**Product**
A twin-finger pneumatic escapement. It lets one part at a time out of a queue on a feeder track.

**Who it is for**
Builders of assembly machines, who order it from our catalogue and bolt it to tracks they already have. About 1,000 a year. It is a middle-priced component: cost matters, but a jammed or double-fed line costs the customer more.

**What it must do**
- At every moment, at least one finger stands within 2 mm of full reach, in any mounting position, even if the air fails.
- Stroke: 12.55 mm at 10 bar, never under 11 mm.
- Air force on the return stroke: 49 N at 6 bar, to the nearest newton.
- Speed: 500 mm/s unloaded at 7 bar.
- Payload: 2 kg on each finger.
- Queue load: 56 N sideways at the tip at 6 bar, falling in step with lower pressure.
- Life: 5 million strokes. Seals replaceable with hand tools.

**What it must fit**
- Track, measured from the unit's front face: two rows 37.3 mm apart, with #6 screws at 12.7 mm and anywhere from 44.4 to 49.2 mm, and 3/32 in roll pins at 25.4 mm.
- Finger lines: 18.9 mm apart, 12.0 mm above the mounting face, tips 34.9 mm out at full reach.
- Customers' fingers: sockets made to slide over a 7.87 mm square, 19.1 mm long, with 6-32 cross screws 4.8 and 14.3 mm from the tip, from either direction, and one 6-32 screw in the tip. They must not turn.
- Air: one four-port valve, two 1/4 in tubes, 10-32 ports.

**Limits**
- 160 x 50 x 35 mm with fittings, fingers out.
- 350 g.

**Environment**
- Air at 2 to 10 bar, dry or lubricated, filtered to 40 microns.
- −20 to +70 °C, with oil mist.

---

**What the queue and the valve ask for**

Three load cases matter. The queue pushes 56 N sideways on a tip 34.9 mm in front of the body. A rod stops 2 kg at both ends of its stroke. At 10 bar, a rod that must stay out is pulled inward by its own cylinder. The rule that the track is never open must also hold when the air fails, so valve timing can't provide it.

**Two cylinders rather than a rocker**

One cylinder with a rocker between the rods would save a piston. But a rocker moves both rods together: halfway through a 12.55 mm stroke each stands 6.3 mm short, and the brief allows 2 mm. So each rod gets its own double-acting cylinder, and a mechanical lock sets the sequence. The cylinders lie side by side, because the brief puts both finger lines 12.0 mm above the track.

The bore follows from the return stroke. A 6.35 mm rod suits a standard 1/4 in lip seal. With a 12.0 mm bore the net area is 113.1 − 31.7 = 81.4 mm² before coating, or about 49 N at 6 bar. A 10 mm bore gives only 28 N, less than the 35 N or so that I estimate the rod needs under full queue load.

**The pin that keeps the track shut**

The rods are 9.2 mm square, so their facing flanks are 9.7 mm apart. A loose cross pin 10.7 mm long lies between them and always stands in the path of at least one, by 1.0 mm once the other is in. While rod A is in, its flank holds the pin behind rod B. As A comes fully out, B's ramp can push the pin across.

The ramps stand at 30° to the rod. A ramp pushes the pin aside with F·cot(30° + φ), while the slot resists with F·tan φ, where φ is the friction angle. The pin therefore moves as long as φ is below 30°, a friction coefficient of 0.57. At 45° the limit falls to 0.41. At 20° the two ramps would need 5.5 mm of a 5 mm pin.

At handover the two rods' shortfalls add up to 2.13 mm at most: a 1.73 mm ramp and two free travels of 0.2 mm. The better-placed finger is then at most about 1.1 mm short. A locked rod slips back 0.2 mm, or about 0.45 mm with all play taken up.

At 10 bar the pull is 81 N. Without friction that puts 81·cot 30° = 140 N on the pin's flat tip of 7.6 mm², or 18 MPa. Hardened O1 tool steel carries this easily. The slot and a well under it hold grease.

**Carrying the side load**

A square rod stops the finger turning without a separate key. Each shank runs between two U-shaped liners of filled PTFE, 22.4 mm long and 1.5 mm thick, with 0.15 mm of play before coating.

If the piston rod were jointed to the square rod, the liners alone would carry the moment: 56 × 35.1 / 22.4 = 88 N at the back and 144 N at the front. A rigid joint brings in the acetal rod bushing as rear bearing. Taking its reaction at the nose, the harsher case, it carries 56 × 35.1 / 43.9 = 45 N and the liner 101 N. The piston is 11.7 mm across and only its O-ring touches the bore.

In bending, the square rod sees 56 × 35.1 / 130 mm³ = 15 MPa at the liner and 56 × 14.3 / 41 mm³ = 20 MPa at its rear cross holes. The round rod sees 45 × 19.2 / 21 mm³ = 41 MPa at the joint. Hardness for wear and the pressure in the joint below, not bending, decide for 42CrMo4, with the shank ground and nickel plated.

**A joint made from behind**

The piston and its round rod are one turned piece, so no hole passes the piston seal. A 10-32 stud screws into the square rod up to a shoulder, driven by a 5/32 in key in the piston's rear. At 3 N·m the preload is about 3 / (0.18 × 0.004826) = 3.5 kN, above the 2,000 N proof load for the outward stop. It puts 3,500 / 11.3 mm² = 310 MPa of tension on the stud's 3.8 mm waist; heat-treated 42CrMo4 yields at about 900 MPa.

The contact ring is small, 5.1 to 6.0 mm across, or 7.8 mm². Preload alone puts about 450 MPa on it, and the 1,000 N or so of an inward stop can bring it to 570 MPa, so both pieces need heat-treated steel.

**Stopping 2 kg**

I estimate 0.54 m/s with 2 kg at 10 bar, which is 0.29 J. A hard stop that gave only 0.05 mm would see a mean force of 5.8 kN and open the joint. A polyurethane (TPU) pad on each side of the piston gives about 0.65 mm, for a mean of 450 N and an estimated peak near 1,000 N. That puts 29 MPa on the bushing's 35 mm² ledge. Whether acetal bears this 5 million times at 70 °C isn't shown; its fatigue must be worked out before release.

The pads cost some constancy of stroke. It is 12.55 mm when full pressure squeezes each by 0.1 mm, and 12.35 mm with no squeeze.

**Crossing the air inside the body**

One valve must drive A out and B in together. External tees and crossed tubes would need four ports. Instead each port feeds the rear of its own cylinder and, through a 2.0 mm passage and a 2.2 mm cross drilling, the front of the other. The cross drillings lie 10.1 mm apart in height, so the circuits never meet. Pressed brass balls close their outer ends.

A 0.55 mm orifice in each port floor meters the air. I estimate 620 mm/s out and 510 mm/s in, unloaded at 7 bar.

Each circuit has its own drop-shaped FKM gasket under the cap, with about 1 mm of body between the two seats at the narrowest.

**Making a thousand a year**

Body, cover and cap are milled from 6061-T6 bar. An extruded body would save little: the front half has square channels and the rear half round bores, so they share no useful section. The bores are hard anodised for the O-rings. Square rods, liners and pin are milled; piston rods and bushings are turned. The pads are moulded, since four go into each unit. Gaskets and nameplate are cut from sheet. Seals, screws, ball plugs and swivel elbows are bought.

**Assembly and seal changes**

1. Press the balls into the body, then fit rod seals and bushings from the rear.
2. Press in the lower liners and lay in the square rods.
3. Fit O-rings and pads to the pistons, and screw these into the square rods from the rear.
4. With both rods out, drop in the greased pin. Fit the lined cover with four screws.
5. Fit gaskets, cap and four screws, then elbows and nameplate.

For a seal change, cap, cover and rods come off. A 7 mm drift through the 7.2 mm rod hole pushes seal and bushing out rearward.

The unit has no cables. The two tubes leave from the elbows, which swivel.

**Check against the brief**

- One finger always within 2 mm: met, 1.1 mm at worst by the nominal sizes and about 1.3 mm with all play taken up.
- Stroke: the 11 mm minimum is met, with 12.35 mm at least. The 12.55 mm at 10 bar rests on the estimated squeeze of the pads and is to be tested.
- Return force: met, 81.1 × 0.6 = 48.7 N once coated, or 49 N.
- 500 mm/s: to be tested. The inward estimate has little margin.
- 2 kg and 5 million strokes: to be tested. Pad wear and the bushing's fatigue decide. With the tips pointing down, or level at 2 bar, 2 kg is missed; see 2 to 10 bar below.
- 56 N side load: strength met, 41 MPa in bending against about 900 MPa; drag and liner wear to be tested.
- Track, finger and air interfaces: met.
- Size: met, 142.4 x 45.2 x 28.3 mm. With the elbows turned down, their legs reach 4 mm below the mounting face, so the track must end before them or they must be turned.
- Mass: met, 290 g.
- 2 to 10 bar: 10 bar sets the loads above; starting at 2 bar is to be tested. With the tips pointing down and 2 kg on the finger it is missed: the return stroke has 81.4 × 0.2 = 16.3 N at 2 bar against a weight of 2 × 9.81 = 19.6 N, and at 6 bar 49 N against 19.6 + 35 = 55 N or so under full queue load. With the rods level on a track that runs straight down, the payload adds to the queue's push on the liners: in step with my 35 N, drag at 2 bar is 35 × (18.7 + 19.6) / 56 = 24 N against 16.3 N, also missed, and at 6 bar 47 N leaves less than 2 N. With the tips up, the outward stroke at 2 bar has 22.6 − 19.6 = 3 N left for drag; whether that is enough is to be tested. A larger bore would break the return force in the brief, so before release the buyer must agree to a smaller payload or a higher least pressure for these positions. Neither change is in the model yet: it still has the 12.0 mm bore, which can't return 2 kg at 2 bar with the tips down.
- −20 to +70 °C, oil mist, dry or lubricated air: to be tested, above all the FKM lips and stiffer pads when cold. Dirt of 40 microns passes the 0.55 mm orifices.
- Hand-tool seal change: met, but each new rod seal needs a new bushing.
- Cost: not costed; parts and assembly must be priced at 1,000 a year.

One more risk and one trade-off remain. The square rods have no wipers, so dirt can reach the liners. This stays open until wipers are added or a test with dirt shows that the liners last. The orifices fix the speed, so the customer can't raise it at the unit.

design.py (build123d, millimetres) builds the pieces and their assembly, and ends with product, the parts list, where each made piece names the folder of its shop programs. Its other words: bodies: what moves as one, the first standing still; joins: how the copies of a body hold; joints: a tree, each at 0 in the pose drawn; stops: copies that meet at the end of a range; followers: pushed along until they touch; order: each copy with the way it comes from, and how far; show: about six seconds of the product at work; stands: false if it is held, hung or bolted down; mounted: what a wall, door or bench holds; yearly: how many are made in a year; spec: the ratings, loads, sizes and flows of such a product; drives: what moves each axis; tools: tool points with their payload.

FILE: design.py
"""Twin-rod pneumatic escapement: two cylinders in one body, crossed air passages and an interlock pin."""
from math import acos, asin, cos, degrees, hypot, radians, sin, tan

from build123d import *


# The unit's own frame: X rearward from the front face, Y across the pair of rods, Z up from the mounting face.
LENGTH, WIDTH, HEIGHT = 76.2, 45.2, 22.2
EDGE = 0.2  # break on outside edges and hole mouths
LEAD = 0.3  # lead-in on pockets, spigots and shaft ends
SIDES = (1, -1)  # rod A, rod B

# Unified threads (ASME B1.1): major diameter, pitch, tap drill
UNC_4_40 = (2.845, 0.635, 2.2)
UNC_6_32 = (3.505, 0.794, 2.7)
UNF_10_32 = (4.826, 0.794, 4.05)
TAP_ROOM = 1.3  # drilled depth under a blind thread
POINT = 140  # drill point

# Axes
ROD_PITCH, AXIS_Z = 18.9, 12.0
ROD_OUT, STROKE = 34.9, 12.55

# Mounting face: #6 screws and 3/32 in roll pins
ROW_PITCH = 37.3
MOUNT_X, MOUNT_D = 12.7, 4.0
DOWEL_X, DOWEL_D = 25.4, 2.4
SLOT_X, SLOT_TRAVEL = 46.8, 4.8

# Socket cap screws, ASME B18.3 4-40 x 3/8
SCREW_L, HEAD_D, HEAD_H = 9.5, 4.65, 2.85
KEY_AF, KEY_DEPTH = 2.38, 1.5
CLEAR_D, CBORE_D, CBORE_DEPTH = 3.2, 5.6, 3.3

# Cover
STEP_X = 38.9
COVER_L, COVER_W, COVER_T = 38.7, 45.0, 5.4
DECK = HEIGHT - COVER_T
COVER_SCREW_X = (3.7, 35.0)
COVER_THREAD = 8.8

# Square rod
SHANK, SEAT, SEAT_L = 9.2, 7.87, 19.1
CROSS_FIRST, CROSS_PITCH = 4.8, 9.5
TIP_THREAD = 7.9
CAM, CAM_ANGLE = 1.2, 30  # depth of the ramps on the rear shoulder, which shift the pin, and their angle to the rod
CAM_SLOPE = tan(radians(CAM_ANGLE))

# Rod joint: the piston rod's 10-32 stud is drawn up to its shoulder with 3 N m and threadlocker.
# Its preload of 3.5 kN keeps the joint shut under the knock at either end of the stroke.
STUD_L, STUD_LEAD = 10.0, 0.6
WAIST_D, WAIST_L, WAIST_R, WAIST_ANGLE = 3.8, 3.0, 0.5, 25  # rounded relief between thread and shoulder
STUD_CLEAR, STUD_MOUTH, STUD_THREAD = 4.9, 0.1, 11.3  # counterbore round the waist, its edge break, and the thread's depth
DRIVE_AF, DRIVE_DEPTH, DRIVE_PILOT, PILOT_DEPTH = 4.0, 3.5, 4.1, 4.1  # socket for a 5/32 in key in the piston

# Guide: two U-shaped liners close round each shank. They lie flat on body and cover over their whole length,
# and keep the shank 1.5 from the aluminium all round.
LINER_X, LINER_L, LINER_T = 0.2, 22.4, 1.5
GUIDE_PLAY = 0.15  # 0.11 once rod and channel are coated, with room for the liners to grow when hot
PEG_D, PEG_H, PEG_HOLE, PEG_DEPTH = 5.08, 2.5, 5.0, 2.7  # a pressed peg keeps each liner in body or cover
CHANNEL_R = 3.5
CHANNEL_LEAD_L, GROOVE_LEAD_L, LEAD_R = 33.0, 21.0, 0.5  # lengths of the lead-ins on body and cover, and their end radius
GUIDE = SHANK + GUIDE_PLAY
CHANNEL = GUIDE + 2 * LINER_T
PEG_X, CHANNEL_FLOOR = LINER_X + LINER_L / 2, AXIS_Z - CHANNEL / 2
COVER_GROOVE = AXIS_Z + CHANNEL / 2 - DECK

# Interlock: a flat-sided pin, which bears face to face on ramp, flank and slot, and will not go in turned on its side.
# Its well, its slot and the channels behind the liners are packed with PTFE grease; dry, it still lets go up to a friction of 0.57.
PIN_X, PIN_W, PIN_H, PIN_L, PIN_PLAY = 25.5, 5.0, 6.0, 10.7, 0.1
PIN_BLEND = 0.5  # between ramp and tip
SLIP = 0.2  # free travel of the locked rod before it meets the pin; with all play taken up it slips 0.45
WELL_D, WELL_DEPTH = 4.0, 3.0  # grease well under the pin
PIN_SLOT, PIN_FLOOR = PIN_W + PIN_PLAY, AXIS_Z - (PIN_H + PIN_PLAY) / 2
TONGUE_W, TONGUE_L = PIN_W, 5.6
TONGUE_H = DECK - PIN_FLOOR - PIN_H - PIN_PLAY
LOCK_DEPTH = PIN_L - (ROD_PITCH - SHANK)
PIN_TIP = PIN_W - 2 * LOCK_DEPTH / CAM_SLOPE
PIN_TRAVEL = LOCK_DEPTH + 2 * SLIP * CAM_SLOPE
BAR_END = PIN_X - PIN_W / 2 - SLIP + CAM / CAM_SLOPE
BAR_L = ROD_OUT + BAR_END

# Cylinders
BORE, BORE_X = 12.0, 48.6
GLAND_D, GLAND_X = 9.5, 40.5
ROD_HOLE = 7.2  # passes a 7 mm drift, which pushes the bushing out from the front for a seal change
SEAL_LEAD, GLAND_LEAD, SEAL_ANGLE = 0.6, 0.3, 30  # lead-ins for the seals
PISTON_D, PISTON_L = 11.7, 4.0  # liners and bushing carry the side load, and the piston stays clear of the bore
STUB_L, STUB_NECK, STUB_BARB = 2.3, 1.5, 7.0  # barbed stub behind the piston, as thick as the rod; it keeps the rear shock pad, and is the stop if that wears out
GROOVE_D, GROOVE_W = 9.5, 2.0
RING_BORE, RING_CORD = 9.0, 1.5  # O-ring
PAD_D, PAD_T = 10.6, 3.6  # a shock pad of polyurethane, 95 Shore A, on each face of the piston; it leaves a ring of room for the air
PAD_SQUEEZE = 0.1  # with the rod at its end at full pressure
VENT_W, VENT_DEPTH = 1.5, 0.5  # groove across each face of the pad; the air passes it while the pad rests on its stop
PISTON_X = LENGTH - PAD_T + PAD_SQUEEZE - STROKE - PISTON_L
STUD_X = BAR_END - STUD_L
ROD_D, ROD_L = 6.35, PISTON_X - STUD_X
SHOULDER_D, ROD_LEAD = 6.0, 0.8  # the taper behind the shoulder passes the rod seal
UNDERCUT_D, UNDERCUT_W, CENTRE_D = 6.0, PAD_T, 1.8  # run-out for the grinding wheel, in which the front pad sits, and centre hole
CUP_L, CUP_HEEL, CUP_LIP, CUP_FLARE, CUP_ROOM = 3.2, 1.4, 0.55, 0.15, 0.4  # U-cup 1/4 x 3/8 x 1/8 in
BUSH_X = GLAND_X + CUP_L + CUP_ROOM
BUSH_D, BUSH_BORE, BUSH_L = 9.54, 6.5, PISTON_X - PAD_T + PAD_SQUEEZE - BUSH_X  # a light press in the gland, which closes the bore to 6.44
FLANGE_D, FLANGE_T = 11.9, BUSH_X + BUSH_L - BORE_X  # the shock pad lands on the flange
BEAD_D, BEAD_AT, BEAD_W, BEAD_ANGLE = 9.7, 1.2, 0.2, 30  # snap bead on the bushing's nose, which keeps it when cold or creep has eased the press
CATCH_D, CATCH_AT, CATCH_W = 9.9, 0.5, 1.3  # groove in the gland for that bead, from the bushing's nose

# Air: each port feeds the rear of its own cylinder and, by the gasket's window, passage and cross drilling, the front of the other
PORT_PITCH, PORT_Z = 19.1, HEIGHT / 2  # 10-32 UNF ports
PORT_THREAD = 4.3
ORIFICE_D = 0.55  # in the floor of each port; it meters all air in and out, and so sets the speed of both rods
PLUG_X, PLUG_Z = 55.3, 6.7
CROSS_Z = {1: PLUG_Z, -1: 16.8}  # by the side that the drill enters
CROSS_D, PASSAGE_D, PASSAGE_PAST = 2.2, 2.0, 0.8
PASSAGE_AT = 9.0  # from the axis of the cylinder that feeds it
BALL_D = 2.38  # 3/32 in ball plug
BALL_SEAT_D, BALL_SEAT = 2.36, 1.65  # reamed press seat, 0.045 tight once anodised

# Cap, and a drop-shaped gasket round each bore and its passage: the two are alike, fit either face up, and have a wall of the body between them
CAP_W, CAP_H, CAP_T = 44.45, 19.05, 6.4
CAP_SCREW_PITCH, CAP_THREAD = 11.8, 7.9
CAP_PEG_PITCH, CAP_PEG_D, CAP_PEG_H, CAP_PEG_HOLE, CAP_PEG_DEPTH = 40.0, 2.2, 2.0, 2.4, 2.5  # two pegs locate the cap, either way round
GASKET_R, GASKET_TIP_R = 8.1, 3.1  # its seat
GASKET_T, GASKET_SEAT = 2.0, 1.6  # sheet to ISO 3302-1 ST1, within 0.25: squeezed by 0.15 to 0.65
GASKET_W, GASKET_PLAY = 1.5, 0.3  # its band, and room for the squeezed rubber

# Nameplate, held by ASME B18.6.4 type U drive screws, #2 x 1/8
PLATE_X, PLATE_L, PLATE_W, PLATE_T, PLATE_R = 64.4, 19.5, 39.0, 0.5, 2.8
RIVET_X, RIVET_PITCH = 65.1, 32.8
RIVET_HEAD_D, RIVET_HEAD_H = 4.0, 1.5
RIVET_D, RIVET_L, RIVET_PILOT, RIVET_DEPTH, RIVET_CLEAR = 2.5, 3.2, 2.2, 3.4, 2.9

# Swivel elbows, 10-32 to 1/4 in tube; heights are from the cap's rear face
WASHER_D, WASHER_T = 9.4, 1.2
HEX_AF, HEX_D, HEX_TOP, HEX_BEVEL = 11.1, 12.3, 4.4, 0.5
NIPPLE_L, STEM_D, STEM_TOP, NIPPLE_BORE = 3.8, 7.0, 13.0, 2.5
BARB_D, BARB_AT, BARB_L = 7.8, 7.0, 1.5  # keeps the swivel on its stem
BARREL_D, BARREL_TOP, BARREL_R = 11.1, 15.9, 0.3
NECK_D, NECK_W, NECK_ROOT = 10.8, 10.7, 6.4
CORE_D, CORE_TOP, CORE_R, CORE_BLEND = 7.2, 23.5, 2.8, 1.2
RIB_W, RIB_OUT, RIB_TOP, RIB_R, RIB_BLEND = 3.8, 4.3, 23.9, 0.5, 0.4
LEG_D, LEG_ROOT, LEG_AT, LEG_START, LEG_L, LEG_R = 10.9, 6.8, 19.4, 2.4, 13.2, 0.8
TUBE_D, TUBE_STOP, COLLET_D, COLLET_T = 6.35, 4.0, 9.0, 1.5
WAY_D, WAY_TOP = 3.0, 21.2
LEG_TILT = {1: -32, -1: 9}
HEX_TURN = {1: 5, -1: 28}

UP = (Align.CENTER, Align.CENTER, Align.MIN)
ROD_Y = [side * ROD_PITCH / 2 for side in SIDES]
ROW_Y = [side * ROW_PITCH / 2 for side in SIDES]
COVER_SCREWS = [(x, y) for x in COVER_SCREW_X for y in ROW_Y]
CAP_SCREWS = [(y, PORT_Z + side * CAP_SCREW_PITCH / 2) for y in ROW_Y for side in SIDES]
CAP_PEGS = [(side * CAP_PEG_PITCH / 2, PORT_Z) for side in SIDES]
RIVETS = [(RIVET_X, side * RIVET_PITCH / 2) for side in SIDES]
PORTS = [(side * PORT_PITCH / 2, PORT_Z) for side in SIDES]
BORES = [(y, AXIS_Z) for y in ROD_Y]
FEED_ANGLE = {side: 90 + side * (90 - degrees(asin((CROSS_Z[-side] - AXIS_Z) / PASSAGE_AT))) for side in SIDES}  # from each bore toward its passage
FEEDS = {side: Pos(bore) * Rot(0, 0, FEED_ANGLE[side]) for side, bore in zip(SIDES, BORES)}
PASSAGES = {side: tuple((feed * Pos(PASSAGE_AT, 0)).position)[:2] for side, feed in FEEDS.items()}
CROSS_HOLES = (CROSS_FIRST, CROSS_FIRST + CROSS_PITCH)
SEAL_FLARE, GLAND_FLARE = (lead * tan(radians(SEAL_ANGLE)) for lead in (SEAL_LEAD, GLAND_LEAD))
BEAD_END = BEAD_AT + BEAD_W + (BEAD_D - BUSH_D) / 2 / tan(radians(BEAD_ANGLE))


def point_length(d):
    return d / 2 / tan(radians(POINT / 2))


def turned(outline):
    """A solid of revolution about Z from (radius, z) corners."""
    with BuildPart(mode=Mode.PRIVATE) as solid:
        with BuildSketch(Plane.XZ):
            Polygon(*outline, align=None)
        revolve(axis=Axis.Z)
    return solid.part


def drilled(d, depth, mouth=EDGE):
    """The room of a blind hole with a chamfered mouth, down from z = 0."""
    return turned([(0, 0), (0, -depth - point_length(d)), (d / 2, -depth), (d / 2, -mouth), (d / 2 + mouth, 0)])


def bored(d, depth, mouth):
    """The same with a flat floor."""
    return turned([(0, 0), (0, -depth), (d / 2, -depth), (d / 2, -mouth), (d / 2 + mouth, 0)])


def tapped(thread, depth, mouth=EDGE):
    """The room of a blind tapped hole, down from z = 0."""
    d, _, core = thread
    floor = depth + TAP_ROOM
    return turned([(0, 0), (0, -floor - point_length(core)), (core / 2, -floor), (core / 2, -depth), (d / 2, -depth), (d / 2, -mouth), (d / 2 + mouth, 0)])


def through(d, length):
    """The room of a through hole with both mouths chamfered, down from z = 0."""
    return turned([(0, 0), (0, -length), (d / 2 + EDGE, -length), (d / 2, EDGE - length), (d / 2, -EDGE), (d / 2 + EDGE, 0)])


def counterbored(length):
    """The room of a cap screw in a plate, down from z = 0."""
    r, big = CLEAR_D / 2, CBORE_D / 2
    return turned([(0, 0), (0, -length), (r + EDGE, -length), (r, EDGE - length), (r, -CBORE_DEPTH), (big, -CBORE_DEPTH), (big, -EDGE / 2), (big + EDGE / 2, 0)])


def drop(inset):
    """The outline of a gasket seat, drawn in by inset: round the bore at the origin and the passage on +X."""
    big, tip = GASKET_R - inset, GASKET_TIP_R - inset
    angle = acos((big - tip) / PASSAGE_AT)
    with BuildSketch(mode=Mode.PRIVATE) as outline:
        with BuildLine():
            upper, lower = (Line((big * cos(angle), side * big * sin(angle)), (PASSAGE_AT + tip * cos(angle), side * tip * sin(angle))) for side in SIDES)
            ThreePointArc(upper @ 0, (-big, 0), lower @ 0)
            ThreePointArc(upper @ 1, (PASSAGE_AT + tip, 0), lower @ 1)
        make_face()
    return outline.sketch


def lead_in(length, width):
    """The room of the chamfer round an opening of that size, down from z = 0."""
    with BuildPart(mode=Mode.PRIVATE) as room:
        with BuildSketch():
            RectangleRounded(length + 2 * LEAD, width + 2 * LEAD, LEAD_R + LEAD)
        with BuildSketch(Plane.XY.offset(-LEAD)):
            RectangleRounded(length, width, LEAD_R)
        loft()
    return room.part


def level(part, z):
    return part.edges().filter_by(Plane.XY).filter_by_position(Axis.Z, z - 1e-3, z + 1e-3)


def mouths(part, z):
    """The edges of all openings in the face at height z."""
    faces = part.faces().filter_by(Axis.Z).filter_by_position(Axis.Z, z - 1e-3, z + 1e-3)
    return [edge for face in faces for wire in face.inner_wires() for edge in wire.edges()]


def make_body():
    deck, top, rear = Plane.XY.offset(DECK), Plane.XY.offset(HEIGHT), Plane.YZ.offset(LENGTH)
    gland, bore, seat = GLAND_D / 2, BORE / 2, LENGTH - GASKET_SEAT
    catch = BUSH_X + CATCH_AT
    cylinder = turned([(0, LENGTH), (0, STEP_X - 1), (ROD_HOLE / 2, STEP_X - 1), (ROD_HOLE / 2, GLAND_X), (gland, GLAND_X),
                       (gland, catch), (CATCH_D / 2, catch), (CATCH_D / 2, catch + CATCH_W), (gland, catch + CATCH_W),
                       (gland, BORE_X - GLAND_LEAD), (gland + GLAND_FLARE, BORE_X), (bore, BORE_X),
                       (bore, seat - SEAL_LEAD), (bore + SEAL_FLARE, seat), (bore + SEAL_FLARE, LENGTH)])
    with BuildPart() as body:
        # Block with the step for the cover
        with BuildSketch(Plane.XZ) as flank:
            Polygon((0, 0), (LENGTH, 0), (LENGTH, HEIGHT), (STEP_X, HEIGHT), (STEP_X, DECK), (0, DECK), align=None)
            chamfer([v for v in flank.vertices() if hypot(v.X - STEP_X, v.Y - DECK) > EDGE], EDGE)
        extrude(amount=WIDTH / 2, both=True)
        chamfer([e for face in body.faces().filter_by(Axis.Y) for e in face.edges()], EDGE)
        # Rod channels, with the holes for the liners' pegs
        with BuildSketch(deck):
            with Locations([(0, y) for y in ROD_Y]):
                RectangleRounded(2 * STEP_X, CHANNEL, CHANNEL_R)
        extrude(amount=CHANNEL_FLOOR - DECK, mode=Mode.SUBTRACT)
        with Locations([(0, y, DECK) for y in ROD_Y]):
            add(lead_in(2 * CHANNEL_LEAD_L, CHANNEL), mode=Mode.SUBTRACT)
        with Locations([(PEG_X, y, CHANNEL_FLOOR) for y in ROD_Y]):
            add(bored(PEG_HOLE, PEG_DEPTH, LEAD), mode=Mode.SUBTRACT)
        # Slot of the interlock pin, with its grease well
        with BuildSketch(deck):
            with Locations((PIN_X, 0)):
                Rectangle(PIN_SLOT, ROD_PITCH)
        extrude(amount=PIN_FLOOR - DECK, mode=Mode.SUBTRACT)
        with Locations((PIN_X, 0, DECK)):
            add(lead_in(PIN_SLOT, ROD_PITCH), mode=Mode.SUBTRACT)
        with Locations((PIN_X, 0, PIN_FLOOR)):
            Hole(WELL_D / 2, WELL_DEPTH)
        # Mounting slots and holes
        with BuildSketch():
            with Locations([(SLOT_X, y) for y in ROW_Y]):
                SlotCenterToCenter(SLOT_TRAVEL, MOUNT_D)
        extrude(amount=HEIGHT, mode=Mode.SUBTRACT)
        chamfer(mouths(body, 0) + mouths(body, HEIGHT), EDGE)
        for x, d in ((MOUNT_X, MOUNT_D), (DOWEL_X, DOWEL_D)):
            with Locations([deck * Pos(x, y) for y in ROW_Y]):
                add(through(d, DECK), mode=Mode.SUBTRACT)
        # Cover screws and nameplate
        with Locations([deck * Pos(at) for at in COVER_SCREWS]):
            add(tapped(UNC_4_40, COVER_THREAD), mode=Mode.SUBTRACT)
        with Locations([top * Pos(at) for at in RIVETS]):
            add(drilled(RIVET_PILOT, RIVET_DEPTH), mode=Mode.SUBTRACT)
        # Gasket seats, cylinders, and the holes for the cap's screws and pegs
        with BuildSketch(rear):
            with Locations(*FEEDS.values()):
                add(drop(0))
        extrude(amount=-GASKET_SEAT, mode=Mode.SUBTRACT)
        with Locations([Plane.YZ * Pos(at) for at in BORES]):
            add(cylinder, mode=Mode.SUBTRACT)
        with Locations([rear * Pos(at) for at in CAP_SCREWS]):
            add(tapped(UNC_4_40, CAP_THREAD), mode=Mode.SUBTRACT)
        with Locations([rear * Pos(at) for at in CAP_PEGS]):
            add(drilled(CAP_PEG_HOLE, CAP_PEG_DEPTH, LEAD), mode=Mode.SUBTRACT)
        # Air passages along the centre rib, and the cross drillings with their plug seats
        for side, z in CROSS_Z.items():
            with Locations(rear * Pos(*PASSAGES[-side], -GASKET_SEAT)):
                add(drilled(PASSAGE_D, LENGTH - GASKET_SEAT - PLUG_X + PASSAGE_PAST), mode=Mode.SUBTRACT)
            with Locations(Plane((PLUG_X, side * WIDTH / 2, z), z_dir=(0, side, 0))):
                add(drilled(CROSS_D, WIDTH / 2 - side * PASSAGES[-side][0]), mode=Mode.SUBTRACT)
                add(bored(BALL_SEAT_D, BALL_SEAT, LEAD), mode=Mode.SUBTRACT)
    return body.part


def make_cover():
    """Underside on z = 0."""
    with BuildPart() as cover:
        with BuildSketch() as plan:
            Rectangle(COVER_L, COVER_W, align=(Align.MIN, Align.CENTER))
            chamfer(plan.vertices(), EDGE)
        extrude(amount=COVER_T)
        chamfer(level(cover, 0) + level(cover, COVER_T), EDGE)
        # Grooves over the rod channels, with the holes for the liners' pegs
        with BuildSketch():
            with Locations([(0, y) for y in ROD_Y]):
                Rectangle(COVER_L, CHANNEL, align=(Align.MIN, Align.CENTER))
        extrude(amount=COVER_GROOVE, mode=Mode.SUBTRACT)
        with Locations([Pos(0, y) * Rot(180, 0, 0) for y in ROD_Y]):
            add(lead_in(2 * GROOVE_LEAD_L, CHANNEL), mode=Mode.SUBTRACT)
        with Locations([Pos(PEG_X, y, COVER_GROOVE) * Rot(180, 0, 0) for y in ROD_Y]):
            add(bored(PEG_HOLE, PEG_DEPTH, LEAD), mode=Mode.SUBTRACT)
        # The tongue shuts the pin's slot and keys the cover to the body
        with BuildSketch():
            with Locations((PIN_X, 0)):
                Rectangle(TONGUE_W, TONGUE_L)
        extrude(amount=-TONGUE_H)
        chamfer(level(cover, -TONGUE_H), LEAD)
        with Locations([(x, y, COVER_T) for x, y in COVER_SCREWS]):
            add(counterbored(COVER_T), mode=Mode.SUBTRACT)
        with Locations([(x, y, COVER_T) for x in (MOUNT_X, DOWEL_X) for y in ROW_Y]):
            add(through(MOUNT_D, COVER_T), mode=Mode.SUBTRACT)
    return cover.part


def make_cap():
    """Sealing face on z = 0; x and y are the unit's Y and Z."""
    with BuildPart() as cap:
        with BuildSketch() as plan:
            with Locations((0, PORT_Z)):
                Rectangle(CAP_W, CAP_H)
            chamfer(plan.vertices(), EDGE)
        extrude(amount=CAP_T)
        chamfer(level(cap, 0) + level(cap, CAP_T), EDGE)
        # Locating pegs
        with BuildSketch():
            with Locations(CAP_PEGS):
                Circle(CAP_PEG_D / 2)
        extrude(amount=-CAP_PEG_H)
        chamfer(level(cap, -CAP_PEG_H), LEAD)
        # Blind ports, each with its metering orifice
        with Locations([(*at, CAP_T) for at in PORTS]):
            add(bored(UNF_10_32[0], PORT_THREAD, EDGE), mode=Mode.SUBTRACT)
            add(bored(UNF_10_32[2], PORT_THREAD + TAP_ROOM, EDGE), mode=Mode.SUBTRACT)
            Hole(ORIFICE_D / 2, CAP_T)
        with Locations([(*at, CAP_T) for at in CAP_SCREWS]):
            add(counterbored(CAP_T), mode=Mode.SUBTRACT)
    return cap.part


def make_cap_gasket():
    with BuildPart() as gasket:
        with BuildSketch():
            add(drop(GASKET_PLAY))
            add(drop(GASKET_PLAY + GASKET_W), mode=Mode.SUBTRACT)
        extrude(amount=GASKET_T)
    return gasket.part


def make_square_rod():
    """Along X, tip at the origin."""
    with BuildPart() as rod:
        # Shank with the ramps of the interlock on all four sides, so that it goes in any way round
        with BuildSketch(Plane.YZ.offset(SEAT_L)):
            Rectangle(SHANK, SHANK)
        extrude(amount=BAR_L - SEAT_L)
        rear = rod.faces().sort_by(Axis.X)[-1]
        chamfer(rear.edges(), CAM, CAM / CAM_SLOPE, reference=rear)
        chamfer(rod.faces().sort_by(Axis.X)[0].edges(), LEAD)
        with BuildSketch(Plane.YZ) as section:
            Rectangle(SHANK, SHANK)
            chamfer(section.vertices(), EDGE)
        extrude(amount=BAR_L, mode=Mode.INTERSECT)
        # Tool seat, shouldered on all four sides
        with BuildSketch(Plane.YZ):
            Rectangle(SEAT, SEAT)
        extrude(amount=SEAT_L)
        chamfer(rod.faces().sort_by(Axis.X)[0].edges(), EDGE)
        # 6-32 holes for the finger: through both ways, and in the tip
        with Locations([Rot(turn, 0, 0) * Pos(x, 0, SEAT / 2) for x in CROSS_HOLES for turn in (0, 90)]):
            add(through(UNC_6_32[0], SEAT), mode=Mode.SUBTRACT)
        with Locations(Rot(0, -90, 0)):
            add(tapped(UNC_6_32, TIP_THREAD), mode=Mode.SUBTRACT)
        # 10-32 hole for the piston rod, counterbored round the waist of its stud
        with Locations(Plane.YZ.offset(BAR_L)):
            add(tapped(UNF_10_32, STUD_THREAD, STUD_MOUTH), mode=Mode.SUBTRACT)
            add(bored(STUD_CLEAR, WAIST_L, STUD_MOUTH), mode=Mode.SUBTRACT)
    return rod.part


def make_piston_and_rod():
    """One piece, so that no hole passes the piston's seal. Along Z, the end of the stud on z = 0."""
    r, stud, waist, undercut, piston = ROD_D / 2, UNF_10_32[0] / 2, WAIST_D / 2, UNDERCUT_D / 2, PISTON_D / 2
    rear, run_out = ROD_L + PISTON_L, (stud - waist) / tan(radians(WAIST_ANGLE))
    with BuildPart() as rod:
        with BuildSketch(Plane.XZ) as half:
            Polygon((0, CENTRE_D / 2 / tan(radians(30))), (CENTRE_D / 2, 0), (stud - STUD_LEAD, 0), (stud, STUD_LEAD),
                    (stud, STUD_L - WAIST_L - run_out), (waist, STUD_L - WAIST_L), (waist, STUD_L), (SHOULDER_D / 2, STUD_L),
                    (r, STUD_L + ROD_LEAD), (r, ROD_L - UNDERCUT_W), (undercut, ROD_L - UNDERCUT_W), (undercut, ROD_L),
                    (piston - LEAD, ROD_L), (piston, ROD_L + LEAD), (piston, rear - LEAD), (piston - LEAD, rear),
                    (r, rear), (r, rear + STUB_NECK), (STUB_BARB / 2, rear + STUB_NECK), (r, rear + STUB_L), (0, rear + STUB_L), align=None)
            fillet([v for v in half.vertices() if abs(v.X - waist) < 1e-3], WAIST_R)
        revolve(axis=Axis.Z)
        # Seal groove
        with BuildSketch(Plane.XY.offset(ROD_L + PISTON_L / 2)):
            Circle(piston)
            Circle(GROOVE_D / 2, mode=Mode.SUBTRACT)
        extrude(amount=GROOVE_W / 2, both=True, mode=Mode.SUBTRACT)
        # Key socket
        with Locations((0, 0, rear + STUB_L)):
            add(drilled(DRIVE_PILOT, PILOT_DEPTH, LEAD), mode=Mode.SUBTRACT)
        with BuildSketch(Plane.XY.offset(rear + STUB_L)):
            RegularPolygon(DRIVE_AF / 2, 6, major_radius=False)
        extrude(amount=-DRIVE_DEPTH, mode=Mode.SUBTRACT)
    return rod.part


def make_rod_bushing():
    """Along Z, the end that keeps the rod seal on z = 0; that end stays flat for the drift."""
    seat, bead = BUSH_D / 2, BEAD_D / 2
    with BuildPart() as bushing:
        with BuildSketch(Plane.XZ):
            Polygon((0, 0), (seat - LEAD, 0), (bead, BEAD_AT), (bead, BEAD_AT + BEAD_W), (seat, BEAD_END), (seat, BORE_X - BUSH_X), (0, BORE_X - BUSH_X), align=None)
        revolve(axis=Axis.Z)
        with Locations((0, 0, BORE_X - BUSH_X)):
            Cylinder(FLANGE_D / 2, FLANGE_T, align=UP)
        Hole(BUSH_BORE / 2)
        chamfer(level(bushing, BUSH_L).sort_by(SortBy.RADIUS)[:1], LEAD)
    return bushing.part


def make_shock_pad():
    """Along Z; it fits either way round."""
    with BuildPart() as pad:
        Cylinder(PAD_D / 2, PAD_T, align=UP)
        Hole(UNDERCUT_D / 2)
        with Locations(Pos(0, 0, 0), Pos(0, 0, PAD_T) * Rot(0, 0, 90)):
            Box(2 * PAD_D, VENT_W, 2 * VENT_DEPTH, mode=Mode.SUBTRACT)
    return pad.part


def make_interlock_pin():
    """Along Y, about its middle."""
    with BuildPart() as pin:
        with BuildSketch() as plan:
            Polygon((PIN_TIP / 2, -PIN_L / 2), (PIN_W / 2, LOCK_DEPTH - PIN_L / 2), (PIN_W / 2, PIN_L / 2 - LOCK_DEPTH), (PIN_TIP / 2, PIN_L / 2),
                    (0, PIN_L / 2), (0, -PIN_L / 2), align=None)
            fillet(plan.vertices().group_by(Axis.X)[1], PIN_BLEND)
            mirror(about=Plane.YZ)
        extrude(amount=PIN_H / 2, both=True)
    return pin.part


def make_guide_liner():
    """Along X, about the middle of the rod that it carries; open toward +Z."""
    with BuildPart() as liner:
        with BuildSketch(Plane.YZ) as section:
            Rectangle(CHANNEL, CHANNEL / 2, align=(Align.CENTER, Align.MAX))
            Rectangle(GUIDE, GUIDE, mode=Mode.SUBTRACT)
            heights = section.vertices().group_by(Axis.Y)
            chamfer(heights[0] + heights[-1], LEAD)
        extrude(amount=LINER_L / 2, both=True)
        with BuildSketch(Plane.XY.offset(-CHANNEL / 2)):
            Circle(PEG_D / 2)
        extrude(amount=-PEG_H)
        chamfer(level(liner, -CHANNEL / 2 - PEG_H), LEAD)
    return liner.part


def make_nameplate():
    with BuildPart() as plate:
        with BuildSketch():
            RectangleRounded(PLATE_L, PLATE_W, PLATE_R)
            with Locations([(x - PLATE_X, y) for x, y in RIVETS]):
                Circle(RIVET_CLEAR / 2, mode=Mode.SUBTRACT)
        extrude(amount=PLATE_T)
    return plate.part


def make_socket_screw():
    with BuildPart() as screw:
        Cylinder(HEAD_D / 2, HEAD_H, align=UP)
        with BuildSketch():
            Circle(UNC_4_40[0] / 2)
        extrude(amount=-SCREW_L)
        chamfer(level(screw, HEAD_H) + level(screw, -SCREW_L), LEAD)
        with BuildSketch(Plane.XY.offset(HEAD_H)):
            RegularPolygon(KEY_AF / 2, 6, major_radius=False)
        extrude(amount=-KEY_DEPTH, mode=Mode.SUBTRACT)
    return screw.part


def make_drive_screw():
    r, head = RIVET_D / 2, RIVET_HEAD_D / 2
    with BuildPart() as screw:
        with BuildSketch(Plane.XZ):
            with BuildLine():
                Polyline((0, RIVET_HEAD_H), (0, -RIVET_L), (r - LEAD, -RIVET_L), (r, LEAD - RIVET_L), (r, 0), (head, 0))
                TangentArc((0, RIVET_HEAD_H), (head, 0), tangent=(1, 0))
            make_face()
        revolve(axis=Axis.Z)
    return screw.part


def make_ball_plug():
    with BuildPart() as ball:
        Sphere(BALL_D / 2)
    return ball.part


def make_piston_seal():
    with BuildPart() as ring:
        Torus((RING_BORE + RING_CORD) / 2, RING_CORD / 2)
    return ring.part


def make_rod_seal():
    """Heel on z = 0; the free lips flare past rod and gland."""
    inner, outer = ROD_D / 2, GLAND_D / 2
    with BuildPart() as cup:
        with BuildSketch(Plane.XZ):
            Polygon((inner, 0), (outer, 0), (outer, CUP_HEEL), (outer + CUP_FLARE, CUP_L), (outer + CUP_FLARE - CUP_LIP, CUP_L), (outer - CUP_LIP, CUP_HEEL),
                    (inner + CUP_LIP, CUP_HEEL), (inner - CUP_FLARE + CUP_LIP, CUP_L), (inner - CUP_FLARE, CUP_L), (inner, CUP_HEEL), align=None)
        revolve(axis=Axis.Z)
    return cup.part


def make_port_washer():
    with BuildPart() as washer:
        Cylinder(WASHER_D / 2, WASHER_T, align=UP)
        Hole(UNF_10_32[0] / 2)
    return washer.part


def swivel_stem():
    r = STEM_D / 2
    return turned([(0, HEX_TOP), (r, HEX_TOP), (r, BARB_AT), (BARB_D / 2, BARB_AT), (r, BARB_AT + BARB_L), (r, STEM_TOP), (0, STEM_TOP)])


def make_elbow_base():
    """Along Z, the port face on z = 0."""
    with BuildPart() as base:
        with Locations((0, 0, WASHER_T)):
            Cylinder(HEX_D / 2, HEX_TOP - WASHER_T, align=UP)
        chamfer(base.edges().filter_by(GeomType.CIRCLE), HEX_BEVEL)
        with BuildSketch():
            RegularPolygon(HEX_AF / 2, 6, major_radius=False)
        extrude(amount=HEX_TOP, mode=Mode.INTERSECT)
        with Locations((0, 0, -NIPPLE_L)):
            Cylinder(UNF_10_32[0] / 2, NIPPLE_L + WASHER_T, align=UP)
        add(swivel_stem())
        chamfer(level(base, -NIPPLE_L), LEAD)
        Hole(NIPPLE_BORE / 2)
    return base.part


def make_elbow_body():
    """Along Z like its base, the tube leg toward +X."""
    leg = Plane.YZ.shift_origin((0, 0, LEG_AT))
    barrel, core = BARREL_D / 2, CORE_D / 2
    with BuildPart() as elbow:
        with BuildSketch(Plane.XZ) as half:
            Polygon((0, HEX_TOP), (barrel, HEX_TOP), (barrel, BARREL_TOP), (core, BARREL_TOP + barrel - core), (core, CORE_TOP), (0, CORE_TOP), align=None)
            foot, _, root, crown = (corners.sort_by(Axis.X)[-1] for corners in half.vertices().group_by(Axis.Y))
            for corner, radius in ((foot, BARREL_R), (root, CORE_BLEND), (crown, CORE_R)):
                fillet(half.vertices().sort_by_distance(corner)[0], radius)
        revolve(axis=Axis.Z)
        # Tube leg with its release collar
        with BuildSketch(Plane.XZ.shift_origin((0, 0, LEG_AT))) as half:
            Polygon((0, 0), (LEG_L + COLLET_T, 0), (LEG_L + COLLET_T, COLLET_D / 2), (LEG_L, COLLET_D / 2), (LEG_L, LEG_D / 2), (LEG_START, LEG_D / 2), (0, LEG_ROOT / 2), align=None)
            fillet(half.vertices().group_by(Axis.Y)[-1], LEG_R)
        revolve(axis=Axis(leg.origin, leg.z_dir))
        # Neck from barrel to leg
        with BuildSketch(Plane.XY.offset(BARREL_TOP)):
            Polygon((0, -NECK_ROOT / 2), (LEG_START, -NECK_W / 2), (barrel, -NECK_W / 2), (barrel, NECK_W / 2), (LEG_START, NECK_W / 2), (0, NECK_ROOT / 2), align=None)
            Circle(NECK_D / 2, mode=Mode.INTERSECT)
        extrude(amount=LEG_AT - BARREL_TOP)
        # Rib on the back of the bend
        with BuildSketch(Plane.XY.offset(BARREL_TOP)):
            with Locations(((LEG_START - RIB_OUT) / 2, 0)):
                RectangleRounded(RIB_OUT + LEG_START, RIB_W, RIB_R)
        rib = extrude(amount=RIB_TOP - BARREL_TOP, mode=Mode.PRIVATE)
        add(rib.fillet(RIB_BLEND, level(rib, RIB_TOP)))
        # Air way
        add(swivel_stem(), mode=Mode.SUBTRACT)
        Cylinder(WAY_D / 2, WAY_TOP, align=UP, mode=Mode.SUBTRACT)
        with Locations(leg):
            Cylinder(NIPPLE_BORE / 2, TUBE_STOP, align=UP, mode=Mode.SUBTRACT)
        with Locations(leg.offset(TUBE_STOP)):
            Cylinder(TUBE_D / 2, LEG_L, align=UP, mode=Mode.SUBTRACT)
    return elbow.part


UNIT = Location((0, 0, WIDTH / 2), (90, 0, 0))


def at(x, y, z):
    """A place given in the unit's frame."""
    return UNIT * Pos(x, y, z)


def along(x, y, z):
    """The same for a piece whose own Z runs along the rods."""
    return at(x, y, z) * Plane.YZ.location


def spot(x, y, z):
    return list(at(x, y, z).position)


def port(side):
    return along(LENGTH + CAP_T, side * PORT_PITCH / 2, PORT_Z)


def elbow_place(side):
    return port(side) * Rot(0, 0, LEG_TILT[side] - 90)


if __name__ == "__main__":
    square_rod, piston, bushing, pad = make_square_rod(), make_piston_and_rod(), make_rod_bushing(), make_shock_pad()
    liner, gasket, piston_seal, rod_seal = make_guide_liner(), make_cap_gasket(), make_piston_seal(), make_rod_seal()
    screw, drive_screw, ball = make_socket_screw(), make_drive_screw(), make_ball_plug()
    washer, elbow_base, elbow_body = make_port_washer(), make_elbow_base(), make_elbow_body()
    assembly = Compound(children=[
        at(0, 0, 0) * make_body(),  # Body-1
        at(0, 0, DECK) * make_cover(),  # Cover-1
        along(LENGTH, 0, 0) * make_cap(),  # Cap-1
        *[along(LENGTH - GASKET_SEAT, 0, 0) * feed * gasket for feed in FEEDS.values()],  # Cap gasket
        *[at(-ROD_OUT, y, AXIS_Z) * square_rod for y in ROD_Y],  # Square rod
        *[along(STUD_X, y, AXIS_Z) * piston for y in ROD_Y],  # Piston and rod
        *[along(PISTON_X + PISTON_L / 2, y, AXIS_Z) * piston_seal for y in ROD_Y],  # Piston seal
        *[along(x, y, AXIS_Z) * pad for x in (PISTON_X - PAD_T, PISTON_X + PISTON_L) for y in ROD_Y],  # Shock pad
        *[along(GLAND_X, y, AXIS_Z) * rod_seal for y in ROD_Y],  # Rod seal
        *[along(BUSH_X, y, AXIS_Z) * bushing for y in ROD_Y],  # Rod bushing
        at(PIN_X, -PIN_TRAVEL / 2, AXIS_Z) * make_interlock_pin(),  # Interlock pin-1
        *[at(PEG_X, y, AXIS_Z) * Rot(turn, 0, 0) * liner for turn in (0, 180) for y in ROD_Y],  # Guide liner
        *[at(x, y, HEIGHT - CBORE_DEPTH) * screw for x, y in COVER_SCREWS],  # Socket screw
        *[along(LENGTH + CAP_T - CBORE_DEPTH, y, z) * screw for y, z in CAP_SCREWS],  # Socket screw
        *[at(PLUG_X, side * (WIDTH - BALL_D) / 2, z) * Rot(90, 0, 0) * ball for side, z in CROSS_Z.items()],  # Ball plug
        at(PLATE_X, 0, HEIGHT) * make_nameplate(),  # Nameplate-1
        *[at(x, y, HEIGHT + PLATE_T) * drive_screw for x, y in RIVETS],  # Drive screw
        *[port(side) * washer for side in SIDES],  # Port washer
        *[port(side) * Rot(0, 0, HEX_TURN[side]) * elbow_base for side in SIDES],  # Elbow base
        *[elbow_place(side) * elbow_body for side in SIDES],  # Elbow body
    ])


def copies(piece, *numbers):
    return [f"{piece}-{n}" for n in numbers]


def thread(size, male, start, end):
    return {"male": male, "d": size[0], "pitch": size[1], "from": list(start), "to": list(end)}


ELBOW = "swivel elbow push-in fitting, 10-32 UNF x 1/4 in tube"
FROM_COVER, FROM_REAR, FROM_FRONT = [0, -1, 0], [1, 0, 0], [-1, 0, 0]
RODS = {"rod A": 1, "rod B": 2}
RATED_BAR, PEAK_BAR = 6, 10
# The queue against the finger, N at the tip, at the rated pressure; the rating falls in step with the pressure.
SIDE_LOAD = 56
# The orifices let an unloaded rod pass 0.5 m/s at 7 bar; with 2 kg at 5 bar a changeover takes 0.13 s, and the valve adds its lag.
# At either end a shock pad takes the energy of the load.
# Both knocks are proof loads, above what the pads pass to bushing and cap even when they are cold and stiff.
KNOCK_OUT, KNOCK_IN = 2000, 3000
PULL_AREA = 81.1  # mm2 on the rod side, the weaker stroke

product = {
    "name": "Twin-rod pneumatic escapement",
    "yearly": 1000,
    "pieces": {
        # The hardcoat is filled with PTFE
        "Body": {"folder": "body", "material": "aluminium 6061-T6", "finish": "#2b2a28 hard anodised aluminium"},
        "Cover": {"folder": "cover", "material": "aluminium 6061-T6", "finish": "#19181b anodised aluminium"},
        "Cap": {"folder": "cap", "material": "aluminium 6061-T6", "finish": "#1e1b1f anodised aluminium"},
        "Cap gasket": {"folder": "cap_gasket", "material": "rubber FKM", "finish": "black rubber"},
        # The nickel is electroless
        "Square rod": {"folder": "square_rod", "material": "alloy steel 42CrMo4", "finish": "#a39a8c nickel",
                       "threads": [thread(UNF_10_32, False, (BAR_L - WAIST_L, 0, 0), (BAR_L - STUD_THREAD, 0, 0))]},
        "Piston and rod": {"folder": "piston_and_rod", "material": "alloy steel 42CrMo4", "finish": "chrome",
                           "threads": [thread(UNF_10_32, True, (0, 0, STUD_L - WAIST_L), (0, 0, 0))]},
        "Rod bushing": {"folder": "rod_bushing", "material": "acetal (POM)", "finish": "white plastic"},
        "Shock pad": {"folder": "shock_pad", "material": "TPU", "finish": "black rubber"},
        "Interlock pin": {"folder": "interlock_pin", "material": "tool steel O1", "finish": "steel"},
        # The liners are a filled fluoropolymer composite
        "Guide liner": {"folder": "guide_liner", "material": "PTFE", "finish": "#6b4a3a plastic"},
        "Nameplate": {"folder": "nameplate", "material": "aluminium 5052-H32", "finish": "aluminium"},
        "Socket screw": {"bought": "socket head cap screw ASME B18.3 4-40 x 3/8, with locking patch", "material": "steel", "finish": "blackened steel",
                         "threads": [thread(UNC_4_40, True, (0, 0, 0), (0, 0, -SCREW_L))]},
        "Drive screw": {"bought": "type U drive screw #2 x 1/8", "material": "steel", "finish": "zinc steel",
                        "threads": [thread((RIVET_D, -1), True, (0, 0, 0), (0, 0, -RIVET_L))]},
        "Ball plug": {"bought": "brass ball 3/32 in", "material": "brass", "finish": "brass"},
        "Piston seal": {"bought": "ORING 9x1.5", "material": "rubber FKM", "finish": "black rubber"},
        "Rod seal": {"bought": "U-cup lip seal FKM 1/4 x 3/8 x 1/8 in", "material": "rubber FKM", "finish": "black rubber"},
        "Port washer": {"bought": ELBOW, "material": "PA6", "finish": "black plastic"},
        "Elbow base": {"bought": ELBOW, "material": "brass", "finish": "brass", "grams": 5.5,
                       "threads": [thread(UNF_10_32, True, (0, 0, 0), (0, 0, -NIPPLE_L))]},
        "Elbow body": {"bought": ELBOW, "material": "PBT-GF30", "finish": "#5a5856 plastic", "grams": 3},
    },
    "bodies": {
        "frame": ["Body-1"],
        **{rod: [f"Square rod-{n}", f"Piston and rod-{n}", f"Piston seal-{n}", *copies("Shock pad", n, n + 2)] for rod, n in RODS.items()},
        "interlock": ["Interlock pin-1"],
    },
    "joins": [*[[copy, "Body-1", "press"] for piece in ("Ball plug", "Guide liner") for copy in copies(piece, 1, 2)],
              *[[copy, "Body-1", "snap"] for copy in copies("Rod bushing", 1, 2)],
              *[[f"Shock pad-{n + 2}", f"Piston and rod-{n}", "press"] for n in RODS.values()],
              *[[copy, "Cover-1", "press"] for copy in copies("Guide liner", 3, 4)]],
    # A rod has its range only while the other is out; otherwise the pin locks it
    "joints": [
        *[{"name": rod, "type": "slide", "on": "frame", "moves": rod, "at": spot(PEG_X, y, AXIS_Z), "axis": [1, 0, 0], "range": [0, STROKE]} for rod, y in zip(RODS, ROD_Y)],
        {"name": "interlock", "type": "slide", "on": "frame", "moves": "interlock", "at": spot(PIN_X, 0, AXIS_Z), "axis": [0, 0, 1], "range": [0, PIN_TRAVEL]},
    ],
    "stops": [
        *[{"joint": rod, "at": 0, "between": [f"Shock pad-{n}", f"Rod bushing-{n}"]} for rod, n in RODS.items()],
        *[{"joint": rod, "at": STROKE, "between": [f"Shock pad-{n + 2}", "Cap-1"]} for rod, n in RODS.items()],
        {"joint": "interlock", "at": 0, "between": ["Interlock pin-1", "Square rod-2"]},
        {"joint": "interlock", "at": PIN_TRAVEL, "between": ["Interlock pin-1", "Square rod-1"]},
    ],
    "followers": [{"joint": "interlock", "between": ["Interlock pin-1", "Square rod-2"], "toward": -1}],
    # No electrics. Air at 2 to 10 bar, filtered to 40 microns, comes from the machine's four-port valve:
    # the upper port drives rod A out and rod B in, the lower port rod B out and rod A in.
    # The forces are those going in (going out: 68 and 113 N), and the speed is that without load at 7 bar
    "drives": [{"joint": rod, "by": ["Body-1", f"Piston and rod-{n}"], "rated": round(PULL_AREA * RATED_BAR / 10), "peak": round(PULL_AREA * PEAK_BAR / 10), "speed": 500} for rod, n in RODS.items()],
    "tools": [{"on": f"Square rod-{n}", "at": spot(-ROD_OUT, y, AXIS_Z), "payload_kg": 2} for n, y in zip(RODS.values(), ROD_Y)],
    "order": [
        {"put": ["Body-1"]},
        {"put": ["Ball plug-1"], "from": [0, 0, 1], "travel": 10},
        {"put": ["Ball plug-2"], "from": [0, 0, -1], "travel": 10},
        {"put": copies("Rod seal", 1, 2), "from": FROM_REAR, "travel": 40},
        {"put": copies("Rod bushing", 1, 2), "from": FROM_REAR, "travel": 40},
        {"put": copies("Guide liner", 1, 2), "from": FROM_COVER, "travel": 20},
        {"put": copies("Square rod", 1, 2), "from": FROM_COVER, "travel": 20},
        # Each piston is screwed into its square rod with a straight key, while the tool seat is held against the torque
        *[step for n in RODS.values() for step in (
            {"group": f"piston {n}", "steps": [{"put": [f"Piston and rod-{n}"]}, {"put": [f"Piston seal-{n}"], "from": FROM_REAR, "travel": 10},
                                               {"put": [f"Shock pad-{n}"], "from": FROM_FRONT, "travel": 45},
                                               {"put": [f"Shock pad-{n + 2}"], "from": FROM_REAR, "travel": 10}]},
            {"put": [f"@piston {n}"], "from": FROM_REAR, "travel": 65})],
        # With both rods out, the pin goes into its greased slot
        {"put": ["Interlock pin-1"], "from": FROM_COVER, "travel": 15},
        {"group": "lined cover", "steps": [{"put": ["Cover-1"]}, {"put": copies("Guide liner", 3, 4), "from": [0, 1, 0], "travel": 10}]},
        {"put": ["@lined cover"], "from": FROM_COVER, "travel": 15},
        {"put": copies("Socket screw", 1, 2, 3, 4), "from": FROM_COVER, "travel": 20},
        {"put": copies("Cap gasket", 1, 2), "from": FROM_REAR, "travel": 10},
        {"put": ["Cap-1"], "from": FROM_REAR, "travel": 15},
        {"put": copies("Socket screw", 5, 6, 7, 8), "from": FROM_REAR, "travel": 20},
        *[{"put": [f"Elbow base-{n}", f"Elbow body-{n}", f"Port washer-{n}"], "from": FROM_REAR, "travel": 30} for n in RODS.values()],
        {"put": ["Nameplate-1"], "from": FROM_COVER, "travel": 10},
        {"put": copies("Drive screw", 1, 2), "from": FROM_COVER, "travel": 10},
    ],
    "show": [{"move": {rod: to}, "seconds": 0.75} for _ in range(2) for rod in ("rod B", "rod A") for to in (STROKE, 0)],
    # In use four #6 screws and two roll pins hold the body on the feeder's track
    "stands": False,
    "mounted": ["Body-1"],
    "spec": {
        "grams": 290,
        "mates": [["Cap-1", "10-32"], ["Square rod-1", "6-32"], ["Square rod-2", "6-32"]],
        "work": [{"drive": rod, "by": "fluid", "out": rod, "travel": STROKE, "newtons": round(PULL_AREA * RATED_BAR / 10)} for rod in RODS],
        "loads": [{"in": "Body-1", "bar": PEAK_BAR},
                  *[{"on": f"Square rod-{n}", "newtons": newtons, "way": way, "at": spot(-ROD_OUT, y, AXIS_Z)}
                    for n, y in zip(RODS.values(), ROD_Y) for newtons, way in ((SIDE_LOAD, [0, 0, -1]), (KNOCK_OUT, [-1, 0, 0]))],
                  *[{"on": "Cap-1", "newtons": KNOCK_IN, "way": [1, 0, 0], "at": spot(LENGTH, y, AXIS_Z)} for y in ROD_Y]],
        # From each elbow, through its orifice, to the rear of its own cylinder and to the front of the other
        "flows": [{"of": "air", "bar": PEAK_BAR, "bore": ORIFICE_D, "in": list((elbow_place(side) * Pos(LEG_L, 0, LEG_AT)).position), "out": chamber}
                  for side in SIDES
                  for chamber in (spot(LENGTH - STROKE / 2, side * ROD_PITCH / 2, AXIS_Z), spot(PISTON_X - 0.7, -side * (ROD_PITCH + (BORE + PAD_D) / 2) / 2, AXIS_Z))],
    },
}
